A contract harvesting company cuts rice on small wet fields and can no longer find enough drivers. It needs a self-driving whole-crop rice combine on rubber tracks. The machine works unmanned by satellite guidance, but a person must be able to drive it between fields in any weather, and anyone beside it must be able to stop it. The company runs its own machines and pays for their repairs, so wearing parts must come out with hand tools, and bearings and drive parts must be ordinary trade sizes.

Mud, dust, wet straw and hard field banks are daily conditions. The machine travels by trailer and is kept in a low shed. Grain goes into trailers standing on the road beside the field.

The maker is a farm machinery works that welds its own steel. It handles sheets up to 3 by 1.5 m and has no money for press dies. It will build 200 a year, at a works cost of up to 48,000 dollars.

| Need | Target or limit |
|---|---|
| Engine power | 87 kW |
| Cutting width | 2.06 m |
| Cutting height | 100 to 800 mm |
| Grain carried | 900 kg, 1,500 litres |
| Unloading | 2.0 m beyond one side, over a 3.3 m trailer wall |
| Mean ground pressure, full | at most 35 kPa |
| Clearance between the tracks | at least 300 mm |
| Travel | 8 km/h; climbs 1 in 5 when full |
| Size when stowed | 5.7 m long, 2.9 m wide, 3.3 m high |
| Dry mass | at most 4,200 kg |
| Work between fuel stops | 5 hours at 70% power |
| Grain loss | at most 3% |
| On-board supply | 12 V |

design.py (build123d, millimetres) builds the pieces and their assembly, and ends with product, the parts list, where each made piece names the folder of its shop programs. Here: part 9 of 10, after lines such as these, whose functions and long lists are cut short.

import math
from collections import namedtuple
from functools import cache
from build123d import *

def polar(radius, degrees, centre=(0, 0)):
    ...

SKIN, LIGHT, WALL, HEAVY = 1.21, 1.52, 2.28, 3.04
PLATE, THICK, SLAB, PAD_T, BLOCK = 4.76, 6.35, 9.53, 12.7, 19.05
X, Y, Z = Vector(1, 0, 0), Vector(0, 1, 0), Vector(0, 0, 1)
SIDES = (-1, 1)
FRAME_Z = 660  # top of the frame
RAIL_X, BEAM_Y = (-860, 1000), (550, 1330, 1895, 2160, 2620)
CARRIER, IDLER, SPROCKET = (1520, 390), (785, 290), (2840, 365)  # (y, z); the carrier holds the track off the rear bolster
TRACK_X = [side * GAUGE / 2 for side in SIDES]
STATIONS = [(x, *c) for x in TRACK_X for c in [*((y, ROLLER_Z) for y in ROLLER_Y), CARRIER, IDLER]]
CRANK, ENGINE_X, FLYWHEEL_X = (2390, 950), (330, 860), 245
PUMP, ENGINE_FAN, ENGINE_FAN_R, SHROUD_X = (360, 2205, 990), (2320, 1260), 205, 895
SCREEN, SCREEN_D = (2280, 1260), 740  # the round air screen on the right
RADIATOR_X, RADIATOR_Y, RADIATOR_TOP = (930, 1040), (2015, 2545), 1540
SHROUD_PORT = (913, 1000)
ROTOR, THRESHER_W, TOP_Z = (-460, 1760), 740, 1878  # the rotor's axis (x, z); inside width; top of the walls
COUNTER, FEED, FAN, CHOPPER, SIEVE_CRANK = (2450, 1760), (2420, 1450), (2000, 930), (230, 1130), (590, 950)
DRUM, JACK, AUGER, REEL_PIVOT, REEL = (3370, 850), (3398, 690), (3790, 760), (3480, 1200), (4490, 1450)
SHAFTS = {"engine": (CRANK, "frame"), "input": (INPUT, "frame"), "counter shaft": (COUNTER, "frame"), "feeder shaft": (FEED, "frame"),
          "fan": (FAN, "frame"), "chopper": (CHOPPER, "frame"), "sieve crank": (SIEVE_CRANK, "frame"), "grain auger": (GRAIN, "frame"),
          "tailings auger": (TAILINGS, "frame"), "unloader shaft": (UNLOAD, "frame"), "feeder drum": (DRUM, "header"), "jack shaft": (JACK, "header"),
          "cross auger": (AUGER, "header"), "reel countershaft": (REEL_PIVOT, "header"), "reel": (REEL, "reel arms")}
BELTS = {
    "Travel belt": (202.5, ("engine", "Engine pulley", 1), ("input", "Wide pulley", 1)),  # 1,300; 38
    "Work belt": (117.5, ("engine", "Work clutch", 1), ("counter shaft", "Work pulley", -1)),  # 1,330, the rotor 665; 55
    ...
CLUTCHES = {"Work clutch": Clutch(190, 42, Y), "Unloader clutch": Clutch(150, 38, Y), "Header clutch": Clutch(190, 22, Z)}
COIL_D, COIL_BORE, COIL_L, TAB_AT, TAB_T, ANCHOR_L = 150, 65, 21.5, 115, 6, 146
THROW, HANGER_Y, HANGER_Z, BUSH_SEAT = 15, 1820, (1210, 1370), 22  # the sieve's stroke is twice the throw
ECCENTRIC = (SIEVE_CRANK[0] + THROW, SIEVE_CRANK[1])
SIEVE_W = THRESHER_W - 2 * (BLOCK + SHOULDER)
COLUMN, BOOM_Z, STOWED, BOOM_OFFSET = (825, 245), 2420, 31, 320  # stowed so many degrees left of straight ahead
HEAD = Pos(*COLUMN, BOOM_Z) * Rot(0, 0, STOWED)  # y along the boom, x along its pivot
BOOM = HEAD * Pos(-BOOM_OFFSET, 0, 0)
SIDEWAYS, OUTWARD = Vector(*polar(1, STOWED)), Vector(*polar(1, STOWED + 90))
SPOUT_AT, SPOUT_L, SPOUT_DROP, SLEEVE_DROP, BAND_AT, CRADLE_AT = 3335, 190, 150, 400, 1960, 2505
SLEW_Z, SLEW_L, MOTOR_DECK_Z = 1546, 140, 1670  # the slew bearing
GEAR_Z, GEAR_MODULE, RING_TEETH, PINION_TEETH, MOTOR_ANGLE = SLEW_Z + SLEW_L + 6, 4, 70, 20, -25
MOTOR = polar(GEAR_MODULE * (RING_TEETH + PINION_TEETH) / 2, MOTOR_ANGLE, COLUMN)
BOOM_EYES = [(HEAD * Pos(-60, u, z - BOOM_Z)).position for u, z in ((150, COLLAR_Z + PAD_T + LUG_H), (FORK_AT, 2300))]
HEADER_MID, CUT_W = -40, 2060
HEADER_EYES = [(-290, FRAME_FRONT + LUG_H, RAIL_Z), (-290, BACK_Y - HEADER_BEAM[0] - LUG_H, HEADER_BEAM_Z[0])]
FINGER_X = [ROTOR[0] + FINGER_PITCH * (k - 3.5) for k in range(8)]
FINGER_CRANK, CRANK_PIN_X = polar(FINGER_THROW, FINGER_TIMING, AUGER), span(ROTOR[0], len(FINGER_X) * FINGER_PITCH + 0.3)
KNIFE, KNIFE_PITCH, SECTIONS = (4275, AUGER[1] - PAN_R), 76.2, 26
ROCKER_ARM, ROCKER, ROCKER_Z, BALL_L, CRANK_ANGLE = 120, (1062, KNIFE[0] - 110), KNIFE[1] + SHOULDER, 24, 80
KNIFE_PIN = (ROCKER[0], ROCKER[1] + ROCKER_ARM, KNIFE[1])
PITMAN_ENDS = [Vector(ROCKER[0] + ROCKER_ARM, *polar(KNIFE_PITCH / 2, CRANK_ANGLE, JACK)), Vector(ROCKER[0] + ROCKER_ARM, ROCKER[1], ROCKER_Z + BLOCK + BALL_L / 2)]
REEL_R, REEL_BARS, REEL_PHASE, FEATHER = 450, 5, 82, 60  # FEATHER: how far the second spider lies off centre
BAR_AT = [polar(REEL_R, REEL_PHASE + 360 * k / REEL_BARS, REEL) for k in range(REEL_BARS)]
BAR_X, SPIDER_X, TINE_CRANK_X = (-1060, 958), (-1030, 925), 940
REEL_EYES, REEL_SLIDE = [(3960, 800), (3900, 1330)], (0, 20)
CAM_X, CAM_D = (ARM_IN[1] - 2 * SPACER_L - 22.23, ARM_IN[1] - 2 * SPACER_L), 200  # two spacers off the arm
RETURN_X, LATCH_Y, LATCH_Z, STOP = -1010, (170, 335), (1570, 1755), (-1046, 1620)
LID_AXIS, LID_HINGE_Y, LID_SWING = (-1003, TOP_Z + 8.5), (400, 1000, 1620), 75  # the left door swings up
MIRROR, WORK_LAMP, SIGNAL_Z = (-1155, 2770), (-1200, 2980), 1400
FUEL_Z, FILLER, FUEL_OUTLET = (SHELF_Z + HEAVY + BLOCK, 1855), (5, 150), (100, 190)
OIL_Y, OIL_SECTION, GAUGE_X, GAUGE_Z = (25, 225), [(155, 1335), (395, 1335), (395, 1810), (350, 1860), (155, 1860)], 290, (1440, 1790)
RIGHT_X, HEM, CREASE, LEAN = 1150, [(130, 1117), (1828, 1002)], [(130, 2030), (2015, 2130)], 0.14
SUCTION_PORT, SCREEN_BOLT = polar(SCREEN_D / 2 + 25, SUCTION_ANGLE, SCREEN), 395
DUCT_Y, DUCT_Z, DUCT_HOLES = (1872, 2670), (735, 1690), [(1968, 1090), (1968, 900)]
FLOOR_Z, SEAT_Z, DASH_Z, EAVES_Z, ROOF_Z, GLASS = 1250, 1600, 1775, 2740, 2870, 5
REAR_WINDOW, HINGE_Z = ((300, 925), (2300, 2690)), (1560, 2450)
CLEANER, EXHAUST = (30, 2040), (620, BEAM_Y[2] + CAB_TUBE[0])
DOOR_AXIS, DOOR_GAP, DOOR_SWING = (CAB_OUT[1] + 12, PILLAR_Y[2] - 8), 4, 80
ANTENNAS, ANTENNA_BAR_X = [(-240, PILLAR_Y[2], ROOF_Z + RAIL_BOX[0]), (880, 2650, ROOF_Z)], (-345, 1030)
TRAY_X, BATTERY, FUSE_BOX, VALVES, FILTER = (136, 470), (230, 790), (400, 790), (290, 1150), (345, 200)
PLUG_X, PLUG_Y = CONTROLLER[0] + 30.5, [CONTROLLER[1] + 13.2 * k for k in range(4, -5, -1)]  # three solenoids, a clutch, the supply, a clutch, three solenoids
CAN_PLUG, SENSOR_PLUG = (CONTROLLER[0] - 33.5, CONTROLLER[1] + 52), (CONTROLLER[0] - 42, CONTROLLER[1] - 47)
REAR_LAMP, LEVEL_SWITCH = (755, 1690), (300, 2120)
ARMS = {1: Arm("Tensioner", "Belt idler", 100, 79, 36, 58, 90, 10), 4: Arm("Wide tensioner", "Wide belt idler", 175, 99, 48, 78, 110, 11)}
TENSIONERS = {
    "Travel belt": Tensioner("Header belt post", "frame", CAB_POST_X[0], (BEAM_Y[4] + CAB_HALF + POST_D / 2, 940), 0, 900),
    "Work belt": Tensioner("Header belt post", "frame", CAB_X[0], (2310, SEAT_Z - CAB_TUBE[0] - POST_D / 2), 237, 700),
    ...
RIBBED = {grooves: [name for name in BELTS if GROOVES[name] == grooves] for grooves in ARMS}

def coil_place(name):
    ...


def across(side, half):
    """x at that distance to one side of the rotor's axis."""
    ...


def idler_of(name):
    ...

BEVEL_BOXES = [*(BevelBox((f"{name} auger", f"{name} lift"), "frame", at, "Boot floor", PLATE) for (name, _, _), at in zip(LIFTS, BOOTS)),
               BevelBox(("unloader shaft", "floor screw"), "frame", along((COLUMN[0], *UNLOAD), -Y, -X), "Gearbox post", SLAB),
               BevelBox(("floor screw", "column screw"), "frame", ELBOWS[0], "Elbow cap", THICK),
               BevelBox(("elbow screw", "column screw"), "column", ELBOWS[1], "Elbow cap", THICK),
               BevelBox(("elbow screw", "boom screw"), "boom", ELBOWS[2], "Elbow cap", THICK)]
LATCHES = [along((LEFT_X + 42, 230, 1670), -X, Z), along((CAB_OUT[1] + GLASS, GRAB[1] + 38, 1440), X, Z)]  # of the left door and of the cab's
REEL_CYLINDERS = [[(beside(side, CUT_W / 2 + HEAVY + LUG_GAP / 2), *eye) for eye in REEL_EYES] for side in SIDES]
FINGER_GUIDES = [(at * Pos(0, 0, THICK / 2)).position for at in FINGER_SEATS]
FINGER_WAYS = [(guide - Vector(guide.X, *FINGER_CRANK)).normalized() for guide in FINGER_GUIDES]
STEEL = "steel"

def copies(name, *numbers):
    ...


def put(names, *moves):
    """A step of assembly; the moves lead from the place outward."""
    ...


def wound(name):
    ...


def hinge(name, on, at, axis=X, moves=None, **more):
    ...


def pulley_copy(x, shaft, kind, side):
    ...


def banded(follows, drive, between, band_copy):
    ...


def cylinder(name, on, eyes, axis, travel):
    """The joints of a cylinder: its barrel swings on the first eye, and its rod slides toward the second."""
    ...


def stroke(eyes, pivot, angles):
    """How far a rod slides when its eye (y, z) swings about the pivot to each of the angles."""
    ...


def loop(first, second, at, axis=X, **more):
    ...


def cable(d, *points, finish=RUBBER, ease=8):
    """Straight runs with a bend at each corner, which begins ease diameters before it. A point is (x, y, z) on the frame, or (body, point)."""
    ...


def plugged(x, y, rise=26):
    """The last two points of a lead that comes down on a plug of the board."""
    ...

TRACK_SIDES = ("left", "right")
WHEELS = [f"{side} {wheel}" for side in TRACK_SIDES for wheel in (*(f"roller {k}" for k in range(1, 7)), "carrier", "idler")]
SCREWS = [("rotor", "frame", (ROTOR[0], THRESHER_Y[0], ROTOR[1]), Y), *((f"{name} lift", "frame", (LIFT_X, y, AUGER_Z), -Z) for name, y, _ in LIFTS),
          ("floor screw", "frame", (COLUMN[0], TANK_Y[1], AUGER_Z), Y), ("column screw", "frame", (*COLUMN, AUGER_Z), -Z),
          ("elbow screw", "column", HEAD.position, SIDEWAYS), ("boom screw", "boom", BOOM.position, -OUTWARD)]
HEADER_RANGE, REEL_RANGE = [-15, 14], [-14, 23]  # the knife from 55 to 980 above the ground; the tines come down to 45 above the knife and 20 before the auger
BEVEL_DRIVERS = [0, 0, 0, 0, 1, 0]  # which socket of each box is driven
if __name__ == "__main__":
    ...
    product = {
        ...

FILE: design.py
        "joints": [
            *[hinge(name, "frame", station, -X) for name, station in zip(WHEELS, STATIONS)],
            *[hinge(f"{side} sprocket", "frame", (x, *SPROCKET), -X) for side, x in zip(TRACK_SIDES, TRACK_X)],
            hinge("header lift", "frame", (ROTOR[0], *FEED), X, "header", range=HEADER_RANGE),
            hinge("reel lift", "header", (HEADER_MID, *REEL_PIVOT), X, "reel arms", range=REEL_RANGE),
            hinge("slew", "frame", (*COLUMN, SLEW_Z), Z, "column", range=[0, 270], after={"boom lift": 30}),
            hinge("boom lift", "column", HEAD.position, SIDEWAYS, "boom", range=[0, 40]),
            hinge("door", "frame", (*DOOR_AXIS, HINGE_Z[0]), Z, range=[0, DOOR_SWING], holds_by=["Door hinge-1", "Door leaf-1"], after={"door latch": 90}),
            hinge("left door", "frame", (LID_AXIS[0], LID_HINGE_Y[1], LID_AXIS[1]), Y, range=[0, LID_SWING], holds_by=["Lid hinge-2", "Lid leaf-2"], after={"left door latch": 90}),
            *[hinge(f"{door} latch", door, at.position, -X, range=[0, 90], holds_by=[f"Latch body-{k}", f"Door handle-{k}"])
              for k, (door, at) in enumerate(zip(("left door", "door"), LATCHES), 1)],
            hinge("screen", "frame", (RIGHT_X, *SCREEN)),
            hinge("slew pinion", "frame", (*MOTOR, GEAR_Z), Z),
            *[hinge(name, on, (0, *at), -X) for name, (at, on) in SHAFTS.items()],
            *[hinge(*screw) for screw in SCREWS],
            *[hinge(f"{name.lower()} idler", row.body, (BELTS[name][0], *idler_of(name)), -X) for name, row in TENSIONERS.items()],
            hinge("sieve", "sieve crank", (ROTOR[0], *ECCENTRIC)),
            *[hinge(f"{name} hanger", "frame", (across(side, SIEVE_W / 2), HANGER_Y, HANGER_Z[1])) for name, side in zip(TRACK_SIDES, SIDES)],
            *[hinge(f"tine bar {k}", "reel", (HEADER_MID, *c)) for k, c in enumerate(BAR_AT, 1)],
            hinge("feathering spider", "reel arms", (CAM_X[0], REEL[0], REEL[1] - FEATHER)),
            *[hinge(f"finger {k}", "header", (x, *FINGER_CRANK)) for k, x in enumerate(FINGER_X, 1)],
            hinge("knife rocker", "header", (*ROCKER, ROCKER_Z), Z),
            {**hinge("pitman", "knife rocker", PITMAN_ENDS[1], PITMAN_ENDS[0] - PITMAN_ENDS[1]), "type": "ball"},
            {**hinge("knife", "header", (HEADER_MID, *KNIFE), X, range=[-41, 41]), "type": "slide"},
            *cylinder("header", "frame", HEADER_EYES, X, stroke([eye[1:] for eye in HEADER_EYES], FEED, HEADER_RANGE)),
            *cylinder("boom", "column", BOOM_EYES, SIDEWAYS, [0, 229]),
            *[joint for side, eyes in zip(TRACK_SIDES, REEL_CYLINDERS) for joint in cylinder(f"{side} reel", "header", eyes, X, stroke(REEL_EYES, REEL_PIVOT, REEL_RANGE))],
        ],
        "stops": [{"joint": "door", "at": DOOR_SWING, "between": ["Door leaf-1", "Door hinge-1"]}],
        "loops": [
            *[loop(f"{name} hanger", "sieve", (across(side, SIEVE_W / 2), HANGER_Y, HANGER_Z[0])) for name, side in zip(TRACK_SIDES, SIDES)],
            *[loop(f"tine bar {k}", "feathering spider", (TINE_CRANK_X + BLOCK, y, z - FEATHER)) for k, (y, z) in enumerate(BAR_AT, 1)],
            loop("pitman", "jack shaft", PITMAN_ENDS[0], type="ball"),
            loop("knife", "knife rocker", KNIFE_PIN, Z, type="slot", along=list(Y)),
            *[loop(f"finger {k}", "cross auger", at, X, type="slot", along=list(way)) for k, (at, way) in enumerate(zip(FINGER_GUIDES, FINGER_WAYS), 1)],
            loop("header rod", "header", HEADER_EYES[1]),
            loop("boom rod", "boom", BOOM_EYES[1], SIDEWAYS),
            *[loop(f"{side} reel rod", "reel arms", eyes[1]) for side, eyes in zip(TRACK_SIDES, REEL_CYLINDERS)],
        ],
        # The transmission's pumps take their power from "input" and turn the sprockets at any ratio, so no couple joins them
        "couples": [
            *[banded(follower[0], driver[0], [pulley_copy(x, *follower), pulley_copy(x, *driver)], f"{name}-1") for name, (x, driver, follower) in BELTS.items()],
            *[banded(f"{name.lower()} idler", BELTS[name][1][0], [f"{ARMS[ribs].idler}-{k}", pulley_copy(BELTS[name][0], *BELTS[name][1])], f"{name}-1")
              for ribs, belts in RIBBED.items() for k, name in enumerate(belts, 1)],
            banded("feeder drum", "feeder shaft", ["Feeder drum-1", "Small sprocket-1"], "Slat chain-1"),
            banded("cross auger", "jack shaft", ["Large sprocket-1", "Small sprocket-3"], "Auger chain-1"),
            {"follows": "rotor", "drive": "counter shaft", "ratio": 1 / 2, "between": ["Rotor coupling-1", "Counter shaft-1"], "unit": True},
            *[{"follows": box.turns[1 - n], "drive": box.turns[n], "ratio": 1, "between": copies("Bevel socket", 2 * k + 2 - n, 2 * k + 1 + n), "unit": True}
              for k, (box, n) in enumerate(zip(BEVEL_BOXES, BEVEL_DRIVERS))],
            {"follows": "slew pinion", "drive": "slew", "ratio": -RING_TEETH / PINION_TEETH, "between": ["Slew pinion-1", "Slew gear-1"]},
            *[banded(f"{side} {wheel}", f"{side} sprocket", [copy, f"Drive sprocket-{k + 1}"], f"Track-{k + 1}") for k, side in enumerate(TRACK_SIDES)
              for wheel, copy in (("idler", f"Idler wheel-{2 * k + 1}"), ("roller 1", f"Track roller-{14 * k + 1}"), ("roller 6", f"Track roller-{14 * k + 11}"))],
        ],
        "drives": [
            {"joint": "engine", "by": ["Engine-1", "Flywheel-1"], "rated": 345, "peak": 400, "speed": 14400},
            *[{"joint": f"{side} sprocket", "by": ["Transmission-1", f"Drive axle-{k}"], "rated": 2000, "peak": 4000, "speed": 1180, "brake": True} for k, side in enumerate(TRACK_SIDES, 1)],
            # The reel's figures are those of both its cylinders, of which one is named
            {"joint": "header lift", "by": ["Header cylinder-1", "Header cylinder rod-1"], "rated": 13400, "peak": 15600, "speed": 8, "brake": True},
            {"joint": "reel lift", "by": ["Reel cylinder-1", "Reel cylinder rod-1"], "rated": 5700, "peak": 6600, "speed": 8, "brake": True},
            {"joint": "boom lift", "by": ["Boom cylinder-1", "Boom cylinder rod-1"], "rated": 2600, "peak": 3000, "speed": 6, "brake": True},
            {"joint": "screen", "by": ["Screen motor-1", "Round screen-1"], "rated": 6, "peak": 18, "speed": 240},
            # Slew: 200 Nm x 3.5 x 0.9; the greased bush takes 410 under a full boom
            {"joint": "slew", "by": ["Slew motor-1", "Slew motor shaft-1"], "rated": 630, "peak": 700, "speed": 12, "brake": True},
        ],
        "tools": [{"on": "Spout end-1", "at": list((BOOM * Pos(0, SPOUT_AT, -SLEEVE_DROP)).position), "payload_kg": 30},
                  {"on": "Cutter bar-1", "at": [HEADER_MID, *KNIFE], "payload_kg": 50}],
        # Supply: 12 V from a 100 Ah battery and the engine's 80 A alternator, through the isolator and fuses of the fuse box.
        # Rail 1, always on, 10 A: guidance computer, terminal, antennas, camera, lamps, steering column, console.
        # Rail 2, through the stop relay, 64 A: controller board (25 A), slew motor (25 A), header clutch (5 A) and screen motor (4 A) by their CAN relays,
        # transmission's swash servos (4 A), engine's fuel valve (1 A).
        # The stop button carries the relay's coil, so it stops engine, tracks, valves, clutches and slew at once.
        # The board switches six valve solenoids of 2.5 A and two clutches of 5 A, and reads header height, grain level and rotor speed (5 V, 0.3 A).
        # CAN joins board, computer, terminal, console, steering column, fuse box, engine, transmission and slew motor, which has its own driver, brake and angle sensor.
        # Oil: the gear pump on the engine, 20 l/min at 14 MPa, feeds the valve block, and that the four cylinders.
        # The block's flow regulators set their speed, up and down: 13 l/min for the header, 4.4 for the reel, 1.7 for the boom.
        "cables": [
            cable(12, (285, 665, 890), (300, 665, 935), (385, 690, 900), (400, 735, 735), finish="red rubber"),  # battery to fuse box
            cable(12, (285, 915, 890), (295, 935, 935), (350, 975, 860), (355, 985, 665)),  # battery to frame
            cable(12, (415, 850, 735), (440, 900, 790), (490, 1400, 740), (490, 1880, 760), (490, 2040, 850), (490, 2170, 900), (490, 2242, 900), finish="red rubber"),  # starter, alternator
            cable(14, (385, 850, 735), (410, 910, 830), (445, 1400, 790), (400, 1880, 830), (305, 2110, 1150), (308, 2205, 1480), (310, 2225, 1600), (310, 2275, 1634), (310, 2355, 1632), (312, PLUG_Y[4], 1642), *plugged(PLUG_X, PLUG_Y[4])),  # board's supply
            cable(14, (290, 1245, 775), (290, 1290, 830), (330, 1600, 830), (370, 1880, 870), (280, 2110, 1180), (318, 2200, 1480), (328, 2208, 1600), (328, 2270, 1634), (328, 2342, 1626)),  # solenoids, and the header's height sensor
            *[cable(4, (328, 2342, 1624), (328, 2356, 1634), (330 + 2 * k, y - 8, 1649), *plugged(PLUG_X, y, 31)) for k, y in enumerate(PLUG_Y[:3] + PLUG_Y[6:])],
            *[cable(5, *plugged(PLUG_X, y)[::-1], (343 + 5 * k, y - 12, 1640), (342 + 5 * k, 2355, 1632), (339 + 5 * k, 2232, 1634), (337 + 5 * k, 2232, 1570), (287 + 5 * k, 2240, 1400), (197 + 5 * k, 2170, 1120),
                    (x + 20, 2190 + 8 * k, 1060), (x, *polar(150, 125, CRANK)), (x, *polar(COIL_D / 2, 125, CRANK)))
              for k, (y, name) in enumerate(zip((PLUG_Y[3], PLUG_Y[5]), CLUTCHES)) for x in [coil_place(name).position.X + COIL_L / 2]],  # work and unloader clutch
            cable(5, (362, 710, 712), (362, 660, 712), (320, 550, 712), (0, 470, 700), (-900, 465, 700), (-990, 480, 800), (-990, 560, 1250), (-972, 2200, 1420), (-972, *polar(COIL_D / 2, 195, FEED))),  # header clutch
            cable(5, (435, 850, 735), (470, 900, 770), (520, 1400, 770), (520, 1900, 780), (640, 1950, 900), (900, *DUCT_HOLES[1]), (1100, *DUCT_HOLES[1]), (1110, 2300, 1000), (1110, 2302, 1110)),  # screen motor
            cable(28, (RIGHT_X - LIGHT, *SUCTION_PORT), (1095, *SUCTION_PORT), (1095, 1950, 1220), (1095, *DUCT_HOLES[0]), (960, *DUCT_HOLES[0]), (SHROUD_PORT[0], 1945, 1040), (SHROUD_PORT[0], 1965, SHROUD_PORT[1]),
                  (SHROUD_PORT[0], RADIATOR_Y[0], SHROUD_PORT[1])),  # chaff from the suction arm
            cable(8, *plugged(*CAN_PLUG)[::-1], (297, 2400, 1642), (297, 2355, 1632), (296, 2295, 1634), (305, 2236, 1634), (305, 2236, 1560), (300, 2290, 1450), (255, 2560, 1200), (255, 2700, 1150), (120, 2760, 1120), (112, 2800, 900), (112, 2800, 810)),  # CAN and supply of engine and transmission
            cable(6, *plugged(*CAN_PLUG, 30)[::-1], (367, 2470, 1649), (370, 2380, 1644), (358, 2352, 1632), (362, 2300, 1634), (420, 2180, 1615), (860, 2180, 1615), (918, 2270, 1630), (918, 2340, 1630)),  # board to computer
            cable(8, (945, 2340, 1630), (950, 2260, 1650), (962, 2170, 1800), (962, 2165, 2690), (800, 2165, 2730), (300, 2200, 2730), (262, 2800, 2725), (262, 2980, 2680), (245, 3020, 2640)),  # terminal
            *[cable(5, (x, y - 30, z + 4), (x, y - 50, z + 4), (940 - 6 * k, y - 90, 2878), (940 - 6 * k, 2040, 2878), (940 - 6 * k, 2030, 2600), (940 - 6 * k, 2050, 1720),
                    (940 - 6 * k, 2098, 1650), (895 - 6 * k, 2260, 1640), (895 - 6 * k, 2340, 1630)) for k, (x, y, z) in enumerate(ANTENNAS)],
            cable(8, (935, 2520, 1630), (935, 2690, 1630), (920, 2720, 1300), (760, 2950, 1262), (650, 3090, 1290), (640, 3118, 1300)),  # steering column
            cable(8, (900, 2520, 1630), (900, 2690, 1630), (760, 2700, 1290), (480, 2780, 1275), (400, 2800, 1290)),  # console
            cable(6, (LEVEL_SWITCH[0], 1907, LEVEL_SWITCH[1]), (LEVEL_SWITCH[0], 1990, 2060), (420, 2060, 1720), (850, 2050, 1655), (915, 2060, 1650), (915, 2110, 1645), (860, 2168, 1612), (400, 2168, 1612), (280, 2172, 1612), (278, 2280, 1632), (288, 2320, 1632), (288, 2352, 1632),
                  *plugged(*SENSOR_PLUG)),  # grain level
            cable(5, (across(1, 95), COUNTER[0] - 60, 1720), (-250, 2310, 1700), (-40, 2290, 1680), (20, 2150, 1600), (170, 2080, 1480), (315, 2245, 1540), (315, 2245, 1634), (289, 2300, 1638), (289, 2352, 1637), *plugged(*SENSOR_PLUG)),  # rotor speed
            cable(14, (-375, 255, 2265), (-280, 250, 2250), (-232, 255, 2150), (-225, 262, 2030), (-110, 262, 1930), (-8, 262, 1880), (0, 262, 1500), (60, 400, 1000), (380, 520, 730), (400, 660, 710), (400, 710, 705), ease=5),  # camera
            cable(6, *(("left door", p) for p in ((STOP[0], 175, STOP[1]), (STOP[0], 200, STOP[1]), (-1040, 260, 1540), (-1040, 370, 1560), (-1030, 380, 1840))), (-985, 460, 1850), (-985, 460, 1400), (-1040, 400, 800), (-900, 490, 680), (0, 500, 680), (340, 540, 690), (380, 660, 690), (380, 710, 690)),  # stop button
            cable(6, (WORK_LAMP[0] + 45, WORK_LAMP[1], 1890), (-1045, 2940, 1885), (-1045, 2925, 1800), (-1050, 2905, 1320), (-1045, 2820, 1230), (-1048, 700, 1230), (-1048, 480, 1200), (-1048, 420, 800), (-900, 480, 690), (0, 490, 690),
                  (330, 545, 700), (370, 660, 700), (370, 710, 700)),  # front lamp and turn signal
            cable(10, (MOTOR[0] + 20, MOTOR[1] + 34, 1900), (1035, 260, 1890), (1020, 370, 1800), (960, 450, 1500), (700, 470, 1000), (460, 520, 740), (425, 660, 715), (425, 710, 715)),  # slew motor
            cable(8, (REAR_LAMP[0], 52, 1765), (735, 75, 1790), (660, 150, 1800), (545, 220, 1730), (545, 250, 1600), (555, 330, 900), (470, 500, 715), (435, 660, 695), (435, 710, 695)),  # rear lamp
            cable(10, (560, CRANK[0] - 118, 745), (560, 2225, 725), (560, 2175, 700), (560, BEAM_Y[3], FRAME_Z)),  # the engine's earth strap
            cable(32, (838, 2440, 1420), (885, 2475, 1490), (RADIATOR_X[0], 2490, 1495)),  # coolant, to the radiator
            cable(32, (RADIATOR_X[0], CRANK[0], 760), (895, CRANK[0], 775), (ENGINE_X[1], CRANK[0], 790)),  # and back
            cable(45, (EXHAUST[0], 2135, 1335), (EXHAUST[0], 2080, 1290), (EXHAUST[0], EXHAUST[1], 1310), (*EXHAUST, SEAT_Z - 80), finish=STEEL),  # flexible pipe from the silencer
            cable(70, (*CLEANER, 2200), (30, 2030, 1900), (120, 1990, 1450), (400, 2040, 1230), (555, 2110, 1210), (555, 2167, 1210)),  # intake
            cable(12, (*FUEL_OUTLET, FUEL_Z[0]), (100, 200, 1200), (200, 220, 950), (330, 210, 860), (*FILTER, 810)),  # fuel to the filter
            cable(12, (FILTER[0], 255, 770), (420, 330, 760), (520, 520, 700), (540, 1400, 700), (540, 1880, 720), (540, 2040, 840), (600, 2170, 900), (600, 2242, 900)),  # and on to the engine
            cable(22, (GAUGE_X, OIL_Y[1], GAUGE_Z[0]), (GAUGE_X, 330, 1400), (200, 450, 1100), (160, 600, 960), (200, 1400, 950), (200, 1940, 950), (400, 2070, 1000), (415, PUMP[1] - 42, 1000)),  # oil to the pump
            cable(16, (430, PUMP[1], PUMP[2] - 44), (430, PUMP[1], 880), (430, 2080, 890), (400, 1850, 900), (270, 1330, 880), (270, 1200, 830), (270, 1180, 775)),  # pump to valves
            cable(16, (290, 1070, 775), (280, 1040, 900), (200, 900, 1000), (150, 560, 1050), (230, 400, 1500), (GAUGE_X, 310, 1760), (GAUGE_X, OIL_Y[1], GAUGE_Z[1])),  # return
            cable(14, (245, 1250, 700), (200, 1330, 700), (160, 1800, 700), (160, 2200, 690), (140, 2420, 680), (-20, 2570, 675), (-160, 2570, 675), (-230, 2680, 720), ("header barrel", (-280, 2790, 690)), ("header barrel", (-290, 2800, 640))),  # header cylinder, with its sensor's lead
            *[cable(12, (260 + 15 * k, 1250, 690), (225 + 15 * k, 1330, 690), (185 + 15 * k, 1800, 690), (180 + 15 * k, 2200, 705), (150, 2440 + 15 * k, 702), (-20, 2530 + 15 * k, 702), (-200, 2530 + 15 * k, 702),
                    (-783 - 14 * k, 2450 + 15 * k, 850), (-783 - 14 * k, 2400, 1280), ("header", (-783 - 14 * k, 2600, 1330)), ("header", (-783 - 14 * k, 3300, 1010)), *(("header", p) for p in way),
                    *((f"{name} reel barrel", (eyes[0][0], *p)) for p in ends))
              for k, (name, eyes, way, ends) in enumerate(zip(TRACK_SIDES, REEL_CYLINDERS, (
                  [(-830, 3420, 1060), (-970, 3420, 1080), (-1063, 3350, 1060), (-1123, 3420, 1000)], [(-780, 3420, 1130), (-700, 3490, 1146), (850, 3490, 1146), (950, 3700, 1155), (1013, 3830, 1120)]),
                  ([(3860, 900), (3935, 870)], [(3870, 990), (3927, 930)])))],  # the reel's cylinders
            cable(16, (320, 1060, 775), (340, 1020, 900), (380, 900, 900), (400, 500, 850), (680, 420, 1100), (690, 380, 1750), (670, 130, 1880), (880, 50, 1905), ("column", (1075, -75, 1960)), ("column", (1120, -110, 2180)),  # the loop that lets the column slew
                  ("column", (1040, -105, 2480)), ("column", (930, 70, 2560)), ("column", (780, 390, 2575)), ("column", (770, 410, 2400)), ("column", (740, 400, 2200)), ("boom barrel", (690, 385, 2110)), ease=12),
        ],
        "rolls": {"along": [0, 1, 0], "wheels": []},
        "carries": [{"on": ["Tank hopper-1"], "newtons": 9000}, {"on": ["Step-1"], "newtons": 1000}],  # 1,500 litres of paddy; the driver
        "spec": {"grams": 3700000, "volts": 12,
                 "flows": [{"of": "diesel", "bar": 0, "in": [*FILLER, FUEL_Z[1] + 100], "out": [*FUEL_OUTLET, FUEL_Z[0] + 1], "bore": 8}]},
        "order": [
            {"group": "left track frame", "steps": [
                put(["Track frame cheek-1"]),
                put(["Track frame top-1"], Z * 240),
                put(["Leg web-1", "Leg web-2"], X * 80),
                put(["Tension lug-1"], Z * 200),
                put([*copies("Roller boss", *range(1, 8))], X * 30),
                put(["Track frame cheek-2"], X * 30),
            ]},
            {"group": "right track frame", "steps": [
                put(["Track frame cheek-3"]),
                put(["Track frame top-2"], Z * 240),
                put(["Leg web-3", "Leg web-4"], X * 80),
                put(["Tension lug-2"], Z * 200),
                put([*copies("Roller boss", *range(9, 16))], X * 30),
                put(["Track frame cheek-4"], X * 30),
            ]},
            {"group": "main frame", "steps": [
                put(["Side rail-1"]),
                put([*copies("Weld bush M10", *range(3, 7))], Z * 30),
                put([*copies("Weld bush M10", *range(11, 17))], X * -30),
                put(["Cross beam-1"], X * 20),
                put([*copies("Weld bush M12", 5, 6, 9)], Z * 30),
                put(["Weld bush M10-7"], Z * 30),
                put(["Cross beam-2"], X * 20),
                put(["Weld bush M10-8"], Z * 30),
                put(["Cross beam-3"], X * 20),
                put([*copies("Weld bush M12", 7, 8, 10, 11, 13)], Z * 30),
                put(["Weld bush M10-9"], Z * 30),
                put(["Cross beam-4"], X * 20),
                put(["Weld bush M10-10"], Z * 30),
                put(["Weld bush M12-1", "Weld bush M12-3"], Z * 30),
                put(["Cross beam-5"], X * 20),
                put([*copies("Weld bush M12", 2, 4, 12, 14)], Z * 30),
                put(["Side rail-2"], Y * 2140),
                put([*copies("Weld bush M10", 1, 2, 17, 18, 19)], Z * 30),
                put(["Outrigger-1", "Outrigger-2"], Y * 2550),
                put(["Bumper-1"], X * 880),
                put(["Rear deck-1"], Z * 20),
                put(["Keel-1", "Keel-2"], Y * 2140),
                put(["Transmission mount-1"], Z * 260),
                put(["Frame pad-1", "Frame pad-3"], X * -100),
                put(["Frame pad-2", "Frame pad-4"], X * 100),
                put(["Bolster-1", "Bolster-2"], X * 1040),
                put(["@left track frame"], X * -110),
                put(["@right track frame"], X * 110),
                put(["Cylinder lug-5"], X * -590),
                put(["Cylinder lug-6"], Z * 90),
                put(["Gearbox post-1"], Z * 20),
                put(["Engine stand-1"], Z * 20),
                put(["Coil anchor-1"], X * 20),
                put(["Middle belt post-1"], X * 20),
                put(["Bearing post-1"], Z * 20),
                put(["Tray-1"], Z * 20),
                put(["Column post-1"], Z * 20),
                put(["Frame pad-5"], Z * 20),
            ]},
            {"group": "left idler fork", "steps": [
                put(["Idler fork-1"]),
                put(["Fork web-1"], Z * 100),
                put(["Roller boss-8"], X * 40),
                put(["Fork spacer-1", "Fork spacer-2"], X * 20),
                put(["Idler fork-2"], X * 40),
            ]},
            {"group": "right idler fork", "steps": [
                put(["Idler fork-3"]),
                put(["Fork web-2"], Z * 100),
                put(["Roller boss-16"], X * 40),
                put(["Fork spacer-3", "Fork spacer-4"], X * 20),
                put(["Idler fork-4"], X * 40),
            ]},
            {"group": "work clutch", "steps": [
                put(["Work clutch-1"]),
                put(["Clutch coil-1"], X * -40),
            ]},
            {"group": "unloader clutch", "steps": [
                put(["Unloader clutch-1"]),
                put(["Clutch coil-2"], X * -40),
            ]},
            {"group": "header clutch", "steps": [
                put(["Header clutch-1"]),
                put(["Clutch coil-3"], X * 40),
            ]},
            {"group": "engine", "steps": [
                put(["Engine-1", "Flywheel-1"]),
                put([*copies("Key", 1, 2, 3)], Z * 150),
                put(["Engine pulley-1"], X * -350),
                put(["@work clutch"], X * -270),
                put(["@unloader clutch"], X * -140),
                put(["Heavy bearing-3", "Heavy insert-3"], X * -60),
            ]},
            {"group": "thresher case", "steps": [
                put(["Left wall-1"]),
                put(["Weld nut M8-119"], X * 20),
                put([*copies("Weld nut M8", *range(103, 109))], Z * -1230),
                put(["Weld nut M8-46"], Z * -1230),
                put(["Weld nut M8-44", "Weld nut M8-45"], Z * -1230),
                put([*copies("Weld nut M8", *range(17, 34))], Z * -1230),
                put(["Weld nut M8-1", "Weld nut M8-2"], X * 20),
                put([*copies("Weld nut M10", 1, 2, 5, 6, 7, 8)], X * 20),
                put(["Wall doubler-1"], Z * 550),
                put(["Sieve baffle-1"], Z * 480),
                put(["Auger trough-1", "Auger trough-2"], X * 750),
                put(["Auger hood-1", "Auger hood-2"], Z * 150),
                put(["Fan scroll-1"], X * 20),
                put(["Inlet ramp-1"], X * 30),
                put([*copies("Weld nut M8", 116, 117, 118)], Y * -380),
                put(["Funnel plate-1"], Z * 500),
                put(["Inlet liner-1"], Z * 510),
                put(["Funnel plate-2"], X * 280),
                put(["Inlet liner-2"], X * 80),
                put(["Comb ledge-1"], Z * 820),
                put(["Tapped pad-1"], X * 20),
                put(["Right wall-1"], Z * 1170),
                put(["Weld nut M8-120"], X * -11, Z * 70),
                put([*copies("Weld nut M8", 35, 36, 37)], Z * -12, X * 50),
                put(["Weld nut M8-34"], Z * -1230),
                put([*copies("Weld nut M8", 3, 5, 6, 7, 8, 13, 14, 15, 16)], X * -12, Z * 220),
                put(["Weld nut M8-4"], X * -12, Y * 20),
                put(["Weld nut M10-3", "Weld nut M10-4"], X * -13, Z * 30),
                put(["Wall doubler-2"], Z * 550),
                put(["Sieve baffle-2"], Z * 480),
                put(["Comb ledge-2"], Z * 820),
                put(["Tapped pad-2"], Y * -1750),
                put(["Rear plate-1"], Z * 490),
                put(["Weld nut M12-17", "Weld nut M12-18"], Y * 1990),
                put(["Weld nut M10-37"], Y * 1990),
                put(["Front plate-1"], Z * 250),
                put(["Weld nut M12-19", "Weld nut M12-20"], Y * -15, Z * 80),
                put(["Gearbox shelf-1"], Z * 250),
                put([*copies("Weld nut M12", *range(1, 9))], Z * -20),
                put(["Nose stay-1", "Nose stay-2"], Z * 60),
                put([*copies("Short belt post", 1, 2, 3)], X * -180),
                put(["Middle belt post-2", "Middle belt post-3"], X * -180),
                put(["Long belt post-1"], X * -180),
                put(["Coil anchor-2"], Y * 150),
            ]},
            {"group": "fan strap 1 with nuts", "steps": [
                put(["Fan strap-1"]),
                put(["Weld nut M10-9", "Weld nut M10-10"], X * 20),
            ]},
            {"group": "fan", "steps": [
                put(["Long cross shaft-3"]),
                put(["Fan spider-1"], X * -330),
                put(["Fan spider-2"], X * 230),
                put([*copies("Fan blade", *range(1, 6))], X * 600),
            ]},
            {"group": "fan strap 2 with nuts", "steps": [
                put(["Fan strap-2"]),
                put(["Weld nut M10-11", "Weld nut M10-12"], X * -20),
            ]},
            {"group": "grain auger", "steps": [
                put(["Long cross shaft-1"]),
                put(["Auger flighting-1"], X * 800),
            ]},
            {"group": "tailings auger", "steps": [
                put(["Long cross shaft-2"]),
                put(["Auger flighting-2"], X * 800),
            ]},
            {"group": "sieve box", "steps": [
                put(["Sieve side-1"]),
                put(["Grain pan-1"], Z * 60),
                put(["Chaffer-1"], X * 20),
                put(["Grain sieve-1"], X * 20),
                put(["Return pan-1"], X * 20),
                put(["Tailings pan-1"], X * 20),
                put(["Sieve side-2"], Z * 410),
                put(["Eccentric ring-1"], X * 710),
                put(["Eccentric ring-2"], X * 40),
                put(["Tapped pad-3", "Tapped pad-4"], Y * 300),
            ]},
            {"group": "left hanger", "steps": [
                put(["Sieve hanger-1"]),
                put(["Bronze bush-1", "Bronze bush-2"], X * 30),
            ]},
            {"group": "right hanger", "steps": [
                put(["Sieve hanger-2"]),
                put(["Bronze bush-3", "Bronze bush-4"], X * 30),
            ]},
            {"group": "sieve", "steps": [
                put(["@sieve box"]),
                put(["Eccentric bearing outer-1", "Eccentric bearing inner-1"], X * 25, Y * -130),
                put(["Eccentric bearing outer-2", "Eccentric bearing inner-2"], X * -25, Y * -130),
                put(["Eccentric-1"], X * 50, Y * -30),
                put(["Eccentric-2"], X * -50, Y * -30),
                put(["@left hanger"], Z * 110),
                put(["Shoulder screw 16x10-3"], X * -40),
                put(["@right hanger"], Z * 110),
                put(["Shoulder screw 16x10-4"], X * 40),
            ]},
            {"group": "chopper rotor", "steps": [
                put(["Short cross shaft-1"]),
                put(["Chopper disc-1"], X * 730),
                put(["Chopper disc-2"], X * 610),
                put(["Chopper disc-3"], X * 490),
                put(["Chopper disc-4"], X * 370),
                put(["Chopper disc-5"], X * 250),
                put(["Chopper disc-6"], X * 140),
            ]},
            {"group": "chopper", "steps": [
                put(["@chopper rotor"]),
                put(["Chopper blade-1"], Z * 110),
                put(["Bolt M12x20-1"], X * 32, Z * 30),
                put(["Chopper blade-2"], Z * 110),
                put(["Bolt M12x20-2"], X * 32, Z * 30),
                put(["Chopper blade-3"], Z * 60),
                put(["Bolt M12x20-3"], X * 32, Z * 30),
                put(["Chopper blade-4"], Y * 110),
                put(["Bolt M12x20-4"], X * 32, Y * 30),
                put(["Chopper blade-5"], Z * 110),
                put(["Bolt M12x20-5"], X * 32, Z * 30),
                put(["Chopper blade-6"], Z * 110),
                put(["Bolt M12x20-6"], X * 32, Z * 30),
                put(["Chopper blade-7"], Y * 110),
                put(["Bolt M12x20-7"], X * 32, Y * 30),
                put(["Chopper blade-8"], Z * 60),
                put(["Bolt M12x20-8"], X * 32, Z * 30),
                put(["Chopper blade-9"], Z * 110),
                put(["Bolt M12x20-9"], X * 32, Z * 30),
                put(["Chopper blade-10"], Z * 110),
                put(["Bolt M12x20-10"], X * 32, Z * 30),
                put(["Chopper blade-11"], X * 20),
                put(["Bolt M12x20-11"], X * 30),
                put(["Chopper blade-12"], X * 20),
                put(["Bolt M12x20-12"], X * 30),
            ]},
            {"group": "concave", "steps": [
                put(["Concave rail-1"]),
                put(["Concave grate-1"], Z * 390),
                put(["Concave grate-2"], Z * 400),
                put(["Concave grate-3"], Z * 400),
                put(["Concave grate-4"], Z * 400),
                put(["Concave grate-5"], Z * 400),
                put(["Concave grate-6"], Z * 400),
                put(["Concave rail-2"], Z * 50),
                put(["Rub bar-1"], Z * 260),
                put(["Rub bar-2"], Z * 320),
                put(["Rub bar-3"], Z * 370),
                put(["Rub bar-4"], Z * 400),
                put(["Rub bar-5"], Z * 400),
                put(["Rub bar-6"], Z * 370),
                put(["Rub bar-7"], Z * 320),
                put(["Rub bar-8"], Z * 260),
            ]},
            {"group": "rear journal", "steps": [
                put(["Rotor journal-1"]),
                put(["Core plug-1"], Y * -110),
                put(["Core plug-2"], Y * 110),
            ]},
            {"group": "front journal", "steps": [
                put(["Rotor journal-2"]),
                put(["Core plug-3"], Y * -150),
                put(["Core plug-4"], Y * -40),
            ]},
            {"group": "rotor", "steps": [
                put(["Rotor shaft-1"]),
                put(["@front journal"], Y * 150),
                put(["@rear journal"], Y * -220),
                put(["Rotor disc-1"], Y * 2020),
                put(["Rotor disc-2"], Y * 1500),
                put(["Rotor disc-3"], Y * 980),
                put(["Rotor disc-4"], Y * 460),
                put([*copies("Tooth bar", *range(1, 7))], Y * 1590),
                put(["Rotor nose-1"], Y * 460),
                put(["Nose disc-1"], Y * 180),
                put(["Nose flight-1", "Nose flight-2"], Y * 430),
            ]},

            {"group": "rotor cover", "steps": [
                put(["Rotor cover-1"]),
                put([*copies("Weld nut M8", *range(93, 101))], Vector(216.75, 0, -177.25)),
                put(["Cover end-1", "Cover end-2"], Z * 290),
                put(["Weld nut M10-31", "Weld nut M10-32"], Y * -13, Z * -210),
                put(["Camera bracket-1"], Z * 60),
            ]},
            {"group": "grain lift case", "steps": [
                put(["Boot floor-1"]),
                put(["Boot side-1"], Z * 20),
                put(["Boot side-2"], Z * 210),
                put(["Boot lid-1"], Z * 20),
                put(["Grain lift tube-1"], Z * 20),
                put(["Boot lid-3"], Z * 20),
                put(["Boot side-5"], Z * 20),
                put(["Boot side-6"], Z * 200),
                put(["Boot ring-1"], Z * 20),
            ]},
            {"group": "grain lift screw", "steps": [
                put(["Grain lift shaft-1"]),
                put(["Lift flighting-1"], Z * 1430),
                put(["Auger flighting-3"], Z * 940),
                put(["Thrower-1", "Thrower-2"], Z * 200),
            ]},
            {"group": "grain lift screw with pin", "steps": [
                put(["@grain lift screw"]),
                put(["Spring pin-31"], X * -110),
            ]},
            {"group": "boot floor 3 with nuts", "steps": [
                put(["Boot floor-3"]),
                put(["Weld nut M10-13", "Weld nut M10-14"], Z * -20),
            ]},
            {"group": "grain lift", "steps": [
                put(["@grain lift case"]),
                put(["Bevel box-1", "Bevel socket-1", "Bevel socket-2"], X * -150),
                put(["Bolt M10x20-3", "Bolt M10x20-4"], Z * -30),
                put(["@grain lift screw with pin"], Z * 1400),
                put(["@boot floor 3 with nuts"], Z * 70),
                put(["Bolt M8x16-33", "Bolt M8x16-34"], Z * 30),
                put(["Flange bearing-11", "Bearing insert-11"], Z * 50),
                put(["Bolt M10x30-17", "Bolt M10x30-18"], Z * 50),
                put(["Set screw-11"], Y * 40),
            ]},
            {"group": "tailings lift case", "steps": [
                put(["Boot floor-2"]),
                put(["Boot side-3"], Z * 20),
                put(["Boot side-4"], Z * 200),
                put(["Boot lid-2"], Z * 20),
                put(["Tailings lift tube-1"], Z * 20),
                put(["Boot lid-4"], Z * 20),
                put(["Boot side-7"], Z * 20),
                put(["Boot side-8"], Z * 200),
                put(["Boot ring-2"], Z * 20),
            ]},
            {"group": "tailings lift screw", "steps": [
                put(["Tailings lift shaft-1"]),
                put(["Lift flighting-2"], Z * 700),
                put(["Thrower-3", "Thrower-4"], Z * 200),
            ]},
            {"group": "tailings lift screw with pin", "steps": [
                put(["@tailings lift screw"]),
                put(["Spring pin-33"], X * -110),
            ]},
            {"group": "boot floor 4 with nuts", "steps": [
                put(["Boot floor-4"]),
                put(["Weld nut M10-15", "Weld nut M10-16"], Z * -20),
            ]},
            {"group": "tailings lift", "steps": [
                put(["@tailings lift case"]),
                put(["Bevel box-2", "Bevel socket-3", "Bevel socket-4"], X * -150),
                put(["Bolt M10x20-5", "Bolt M10x20-6"], Z * -30),
                put(["@tailings lift screw with pin"], Z * 670),
                put(["@boot floor 4 with nuts"], Z * 70),
                put(["Bolt M8x16-35", "Bolt M8x16-36"], Z * 30),
                put(["Flange bearing-12", "Bearing insert-12"], Z * 50),
                put(["Bolt M10x30-19", "Bolt M10x30-20"], Z * 50),
                put(["Set screw-12"], Y * -40),
            ]},
            {"group": "vane 1 with nuts", "steps": [
                put(["Cover vane-1"]),
                put([*copies("Weld nut M8", 69, 70, 71)], Z * -120),
            ]},
            {"group": "vane 2 with nuts", "steps": [
                put(["Cover vane-2"]),
                put([*copies("Weld nut M8", 72, 73, 74)], Z * -120),
            ]},
            {"group": "vane 3 with nuts", "steps": [
                put(["Cover vane-3"]),
                put([*copies("Weld nut M8", 75, 76, 77)], Z * -120),
            ]},
            {"group": "vane 4 with nuts", "steps": [
                put(["Cover vane-4"]),
                put([*copies("Weld nut M8", 78, 79, 80)], Z * -120),
            ]},
            {"group": "vane 5 with nuts", "steps": [
                put(["Cover vane-5"]),
                put([*copies("Weld nut M8", 81, 82, 83)], Z * -120),
            ]},
            {"group": "vane 6 with nuts", "steps": [
                put(["Cover vane-6"]),
                put([*copies("Weld nut M8", 84, 85, 86)], Z * -120),
            ]},
            {"group": "vane 7 with nuts", "steps": [
                put(["Cover vane-7"]),
                put([*copies("Weld nut M8", 87, 88, 89)], Z * -120),
            ]},
            {"group": "vane 8 with nuts", "steps": [
                put(["Cover vane-8"]),
                put([*copies("Weld nut M8", 90, 91, 92)], Z * -120),
            ]},
            {"group": "rotor cover with vanes", "steps": [
                put(["@rotor cover"]),
                put(["@vane 1 with nuts"], Z * -290),
                put([*copies("Bolt M8x16", 99, 100, 101)], Z * 30),
                put(["@vane 2 with nuts"], Z * -290),
                put([*copies("Bolt M8x16", 102, 103, 104)], Z * 30),
                put(["@vane 3 with nuts"], Z * -290),
                put([*copies("Bolt M8x16", 105, 106, 107)], Z * 30),
                put(["@vane 4 with nuts"], Z * -290),
                put([*copies("Bolt M8x16", 108, 109, 110)], Z * 30),
                put(["@vane 5 with nuts"], Z * -290),
                put([*copies("Bolt M8x16", 111, 112, 113)], Z * 30),
                put(["@vane 6 with nuts"], Z * -290),
                put([*copies("Bolt M8x16", 114, 115, 116)], Z * 30),
                put(["@vane 7 with nuts"], Z * -290),
                put([*copies("Bolt M8x16", 117, 118, 119)], Z * 30),
                put(["@vane 8 with nuts"], Z * -290),
                put([*copies("Bolt M8x16", 120, 121, 122)], Z * 30),
                put(["Cover hatch-1"], X * -180),
                put([*copies("Bolt M8x16", *range(123, 131))], Vector(-162.56, 0, 132.94)),
            ]},
            {"group": "thresher", "steps": [
                put(["@thresher case"]),
                put(["Inlet seal-1"], Y * 20),
                put([*copies("Bolt M8x16", 170, 171, 172)], Y * 40),
                put(["@fan strap 1 with nuts"], X * -190),
                put(["Flange bearing-9", "Bearing insert-9"], X * -180),
                put(["@fan"], X * 1000),
                put(["Bolt M8x16-1", "Bolt M8x16-2"], X * -190),
                put(["@fan strap 2 with nuts"], X * 90),
                put(["Bolt M8x16-3", "Bolt M8x16-4"], X * 90),
                put(["Bolt M10x30-13", "Bolt M10x30-14"], X * -200),
                put(["Set screw-9"], Z * -13, X * -150),
                put(["Flange bearing-10", "Bearing insert-10"], X * 80),
                put(["Bolt M10x30-15", "Bolt M10x30-16"], X * 90),
                put(["Set screw-10"], Z * 13, X * 50),
                put(["Fan shutter-1"], X * -180),
                put(["Bolt M8x16-173"], X * -190),
                put(["Fan shutter-2"], X * 80),
                put(["Bolt M8x16-174"], X * 90),
                put(["Flange bearing-7", "Bearing insert-7"], X * -180),
                put(["@grain auger"], X * 1000),
                put(["Flange bearing-8", "Bearing insert-8"], X * -180),
                put(["@tailings auger"], X * 1000),
                put(["Bolt M10x30-9", "Bolt M10x30-10"], X * -200),
                put(["Set screw-7"], Z * -13, X * -160),
                put(["Bolt M10x30-11", "Bolt M10x30-12"], X * -200),
                put(["Set screw-8"], Z * -13, X * -160),
                put(["Spring pin-30"], Y * -1430),
                put(["Spring pin-32"], Y * -930),
                put(["@sieve"], Y * -1980),
                put(["Shoulder screw 16x10-1"], X * 44, Y * -30),
                put(["Shoulder screw 16x10-2"], X * -44, Y * -30),
                put(["Short cross shaft-2"], X * 950),
                put(["Spring pin-42", "Spring pin-43"], Z * -80),
                put(["Flange bearing-3", "Bearing insert-3"], X * -180),
                put(["Bolt M10x30-1", "Bolt M10x30-2"], X * -200),
                put(["Set screw-3"], Z * -13, X * -160),
                put(["Flange bearing-4", "Bearing insert-4"], X * 80),
                put(["Bolt M10x30-3", "Bolt M10x30-4"], X * 90),
                put(["Set screw-4"], Z * 13, X * 60),
                put(["Shear comb-1"], Z * 800),
                put([*copies("Bolt M8x20", *range(1, 5))], Z * 40),
                put(["@chopper"], Y * -270),
                put(["Flange bearing-5", "Bearing insert-5"], X * -180),
                put(["Bolt M10x30-5", "Bolt M10x30-6"], X * -200),
                put(["Nut M10-1", "Nut M10-2"], X * 16, Y * -30),
                put(["Set screw-5"], Y * 2310),
                put(["Flange bearing-6", "Bearing insert-6"], X * 80),
                put(["Bolt M10x30-7", "Bolt M10x30-8"], X * 100),
                put(["Nut M10-3", "Nut M10-4"], X * -16, Y * -30),
                put(["Set screw-6"], Y * -120),
                put(["@concave"], Z * 470),
                put([*copies("Bolt M8x16", *range(5, 11))], X * -200),
                put([*copies("Bolt M8x16", *range(11, 17))], X * 100),
                put(["@rotor"], Z * 430),
                put(["Heavy bearing-1", "Heavy insert-1"], Y * -180),
                put(["Bolt M12x30-27", "Bolt M12x30-28"], Y * -200),
                put(["Set screw-28"], Z * 120),
                put(["Heavy bearing-2", "Heavy insert-2"], Y * 150),
                put(["Bolt M12x30-29", "Bolt M12x30-30"], Y * 80),
                put(["Set screw-29"], Z * -13, X * -560),
                put(["Key-6"], Z * 50),
                put(["Rotor gearbox-1", "Counter shaft-1", "Rotor coupling-1"], Y * 84.5, Z * 300),
                put([*copies("Bolt M12x30", *range(1, 9))], Z * 240),
                put(["Set screw-33"], Z * 50),
                put(["@rotor cover with vanes"], Z * 200),
                put([*copies("Bolt M8x16", *range(38, 53, 2))], Z * 300),
                put(["@grain lift"], X * 80),
                put([*copies("Bolt M8x16", *range(17, 21))], X * 210),
                put(["Nut M8-1"], X * -14, Y * 170),
                put(["Nut M8-2"], X * -14, Z * -30),
                put(["@tailings lift"], X * 80),
                put([*copies("Bolt M8x16", 21, 22, 23, 24, 29, 30, 31, 32)], X * 210),
                put(["Nut M8-3"], X * -14, Z * -30),
                put(["Nut M8-4"], X * -14, Y * -170),
                put([*copies("Bolt M8x16", 37, 39, 41, 43, 45, 47, 49, 51, *range(53, 58))], Z * 300),
                put(["Rear camera-1"], Y * -20),
                put(["Bolt M8x16-97"], Y * 30),
                put(["Triple pulley-1"], X * -140),
                put(["Spring pin-2"], Z * -510),
                put(["Small pulley-3"], X * -120),
                put(["Spring pin-7"], Z * -310),
                put(["Small pulley-6"], X * -120),
                put(["Spring pin-11"], Z * -170),
                put(["Key-7"], Z * 160),
                put(["Chopper drive pulley-1"], X * -230),
                put(["Set screw-34"], Z * 170),
                put(["Large pulley-1"], X * -120),
                put(["Spring pin-8"], Z * -180),
                put(["Large pulley-2"], X * -120),
                put(["Spring pin-12"], Z * -330),
                put(["Small pulley-1"], X * -150),
                put(["Spring pin-3"], Z * 160),
                put(["Small pulley-2"], X * -70),
                put(["Spring pin-4"], Z * -310),
                put(["Small pulley-4"], X * -70),
                put(["Spring pin-9"], Z * -170),
                put(["Small pulley-5"], X * -70),
                put(["Spring pin-10"], Z * -170),
                put(["Triple pulley-2"], X * -100),
                put(["Spring pin-5"], Z * 160),
                put(["Key-5"], Z * 20),
                put(["Work pulley-1"], X * 120),
                put(["Set screw-32"], Z * 170),
                put(["Wide tensioner-4", "Wide belt idler-4"], X * -170),
                put(["Bolt M10x110-6"], X * -180),
                put(["Tensioner-2", "Belt idler-2"], X * -170),
                put(["Bolt M10x90-2"], X * -180),
                put(["Tensioner-4", "Belt idler-4"], X * -170),
                put(["Bolt M10x90-4"], X * -180),
                put(["Tensioner-1", "Belt idler-1"], X * -120),
                put(["Bolt M10x90-1"], X * -120),
                put(["Tensioner-3", "Belt idler-3"], X * -120),
                put(["Bolt M10x90-3"], X * -120),
                wound("Chopper belt-1"),
                wound("Grain belt-1"),
                wound("Sieve belt-1"),
                wound("Tailings belt-1"),
            ]},
            {"group": "feeder case", "steps": [
                put(["Feeder floor-1"]),
                put(["Feeder side-1"], Z * 870),
                put(["Feeder apron-1"], Y * -60),
                put([*copies("Weld nut M12", *range(9, 13))], X * 610),
                put(["Feeder side-2"], Z * 870),
                put([*copies("Weld nut M12", *range(13, 17))], X * -16, Z * 840),
                put(["Feeder doubler-1", "Feeder doubler-2"], Z * 300),
                put(["Pivot boss-1", "Pivot boss-2"], X * 680),
                put(["Feeder lid-1"], Vector(0, 437.94, 693.26)),
                put(["Header belt post-3"], X * 20),
                put(["Long stand-off-4", "Long stand-off-5"], X * 20),
            ]},
            {"group": "feeder drum", "steps": [
                put(["Feeder drum-1"]),
                put(["Drum disc-1"], X * -20),
                put(["Drum disc-2"], X * 20),
                put(["Weld-on hub-3"], X * -20),
                put(["Weld-on hub-4"], X * 20),
            ]},
            {"group": "feeder sprockets", "steps": [
                put(["Small sprocket-1"]),
                put(["Weld-on hub-1"], X * -20),
                put(["Sprocket tube-1"], X * 30),
                put(["Small sprocket-2"], X * 30),
                put(["Weld-on hub-2"], X * 20),
            ]},
            {"group": "feeder", "steps": [
                put(["@feeder case"]),
                put(["@feeder drum"], Z * -12, Y * 310),
                put(["Drum shaft-1"], X * 660),
                put(["Spring pin-20", "Spring pin-21"], Z * -65, Y * 220),
                put(["Flange bearing-16", "Bearing insert-16"], X * -50),
                put(["Bolt M10x30-27", "Bolt M10x30-28"], X * -50),
                put(["Nut M10-5", "Nut M10-6"], X * 16, Y * 220),
                put(["Set screw-16"], Y * 40),
                put(["Flange bearing-17", "Bearing insert-17"], X * 50),
                put(["Bolt M10x30-29", "Bolt M10x30-30"], X * 50),
                put(["Nut M10-7", "Nut M10-8"], X * -16, Y * 220),
                put(["Set screw-17"], Y * -40),
                put(["@feeder sprockets"], Z * 70, Y * -220),
                put(["Feeder shaft-1"], X * 1000),
                put(["Spring pin-19"], Z * 70),
                wound("Slat chain-1"),
            ]},
            {"group": "tank body", "steps": [
                put(["Tank hopper-1"]),
                put(["Tank rear-1"], Z * 760),
                put(["Weld nut M20-2"], Y * 20),
                put(["Bolt M20x20-2"], Y * -90),
                put(["Screw cover-1"], Y * 1300),
                put(["Tank front-1"], Z * 760),
                put(["Weld nut M8-67", "Weld nut M8-68"], Y * -12, Z * 30),
                put(["Weld nut M10-17", "Weld nut M10-18"], Y * -1350),
                put(["Tank left wall-1"], Z * 1140),
                put([*copies("Weld nut M8", *range(9, 13))], X * 980),
                put(["Tank right wall-1"], X * 910),
                put([*copies("Weld nut M8", 41, 43, 49, 51)], Z * -12, X * -890),
                put(["Tank turret-1"], X * -970),
                put(["Weld nut M8-50"], Z * -12, X * -300, Z * 40),
                put(["Weld nut M8-42"], Z * -12, X * -60, Z * 40),
                put(["Weld nut M8-40"], Z * -12, X * 60, Z * 40),
                put(["Leg foot-7", "Leg foot-9"], X * -840),
                put(["Leg foot-10"], Y * 20),
                put(["Leg foot-8"], Z * -20),
                put(["Leg-5"], X * -50),
                put(["Leg-6"], Z * 1870),
                put(["Leg foot-1", "Leg foot-2"], X * -110),
            ]},
            {"group": "grain tank", "steps": [
                put(["@tank body"]),
                put(["Tank lid-1"], Z * 20),
                put(["Tank window-1"], Y * 20),
                put([*copies("Bolt M8x16", *range(58, 62))], Z * 70),
                put(["Flange bearing-14", "Bearing insert-14"], Y * 20),
                put(["Bolt M10x30-23", "Bolt M10x30-24"], Y * 50),
                put(["Set screw-14"], Z * 13, Y * 20),
            ]},
            {"group": "floor screw", "steps": [
                put(["Floor screw shaft-1"]),
                put(["Auger flighting-5"], Y * 1680),
                put(["Auger flighting-4"], Y * -800),
            ]},
            {"group": "foot elbow", "steps": [
                put(["Tube flange-1"]),
                put(["Column foot-1"], Z * 20),
                put(["Elbow cap-1"], Z * 20),
                put(["Hatch shell-1"], Z * 20),
                put(["Weld nut M8-113"], Vector(-7.78, 7.78, 0), Z * 280),
                put(["Weld nut M8-112"], Vector(30.91, 8.28, 0), Y * -110),
                put(["Tube flange-2"], Z * 20),
                put(["Floor neck-1"], Y * 50),
            ]},
            {"group": "column foot", "steps": [
                put(["@foot elbow"]),
                put(["Bevel box-4", "Bevel socket-7", "Bevel socket-8"], Z * 420),
                put(["Bolt M10x20-7", "Bolt M10x20-8"], Z * -130),
                put(["Elbow hatch-1"], Vector(-36.23, -135.23, 0)),
                put(["Bolt M8x16-166"], Vector(-38.64, -10.35, 0)),
                put(["Bolt M8x16-167"], Vector(56.57, -56.57, 0)),
            ]},
            {"group": "lower column", "steps": [
                put(["Tube flange-3"]),
                put(["Lower column-1"], Z * 20),
                put(["Tube flange-4"], Z * 20),
                put(["Slew housing-1"], Z * 20),
                put(["Motor deck-1"], Z * 30),
            ]},
            {"group": "slew bearing", "steps": [
                put(["@lower column"]),
                put(["Slew bush-1"], Z * 150),
            ]},
            {"group": "column screw", "steps": [
                put(["Column screw shaft-1"]),
                put(["Column flighting-1"], Z * 1520),
            ]},
            {"group": "column screw with pins", "steps": [
                put(["@column screw"]),
                put(["Spring pin-37"], Y * 60),
                put(["Spring pin-39"], SIDEWAYS * -60),
            ]},
            {"group": "cradle", "steps": [
                put(["Cradle post-1"]),
                put(["Cradle-1"], Z * 20),
                put(["Cradle gusset-1"], OUTWARD * -160),
            ]},
            {"group": "upper column", "steps": [
                put(["Upper column-1"]),
                put(["Slew gear-1"], Z * 450),
                put(["Cylinder collar-1"], Z * 150),
                put(["Cylinder lug-1"], SIDEWAYS * 230),
                put(["Cylinder lug-2"], SIDEWAYS * 180),
                put(["Tube flange-5"], Z * 20),
                put(["Elbow shell-1"], Z * 20),
                put(["Elbow cap-2"], Z * 20),
                put(["Hose arm-1"], OUTWARD * -20),
                put(["Pivot ring-1"], SIDEWAYS * -120),
                put(["Pivot flange-1"], SIDEWAYS * -130),
            ]},
            {"group": "column head", "steps": [
                put(["@upper column"]),
                put(["Bevel box-5", "Bevel socket-9", "Bevel socket-10"], Z * -990),
                put(["Bolt M10x20-9", "Bolt M10x20-10"], Z * 30),
            ]},
            {"group": "elbow screw", "steps": [
                put(["Stub shaft-1"]),
                put(["Elbow flighting-1"], SIDEWAYS * 270),
            ]},
            {"group": "elbow screw with pins", "steps": [
                put(["@elbow screw"]),
                put(["Spring pin-38"], OUTWARD * 110),
                put(["Spring pin-40"], Z * 100),
            ]},
            {"group": "boom elbow", "steps": [
                put(["Hatch shell-2"]),
                put(["Weld nut M8-115"], Vector(6.67, 4.01, -7.78), OUTWARD * -200),
                put(["Weld nut M8-114"], Vector(2.44, 1.47, 10.63), OUTWARD * -220),
                put(["Elbow cap-3"], OUTWARD * -140),
                put(["Tube flange-6"], OUTWARD * 160),
                put(["Pivot sleeve-1"], SIDEWAYS * 160),
                put(["Elbow stub-1"], OUTWARD * -100),
            ]},
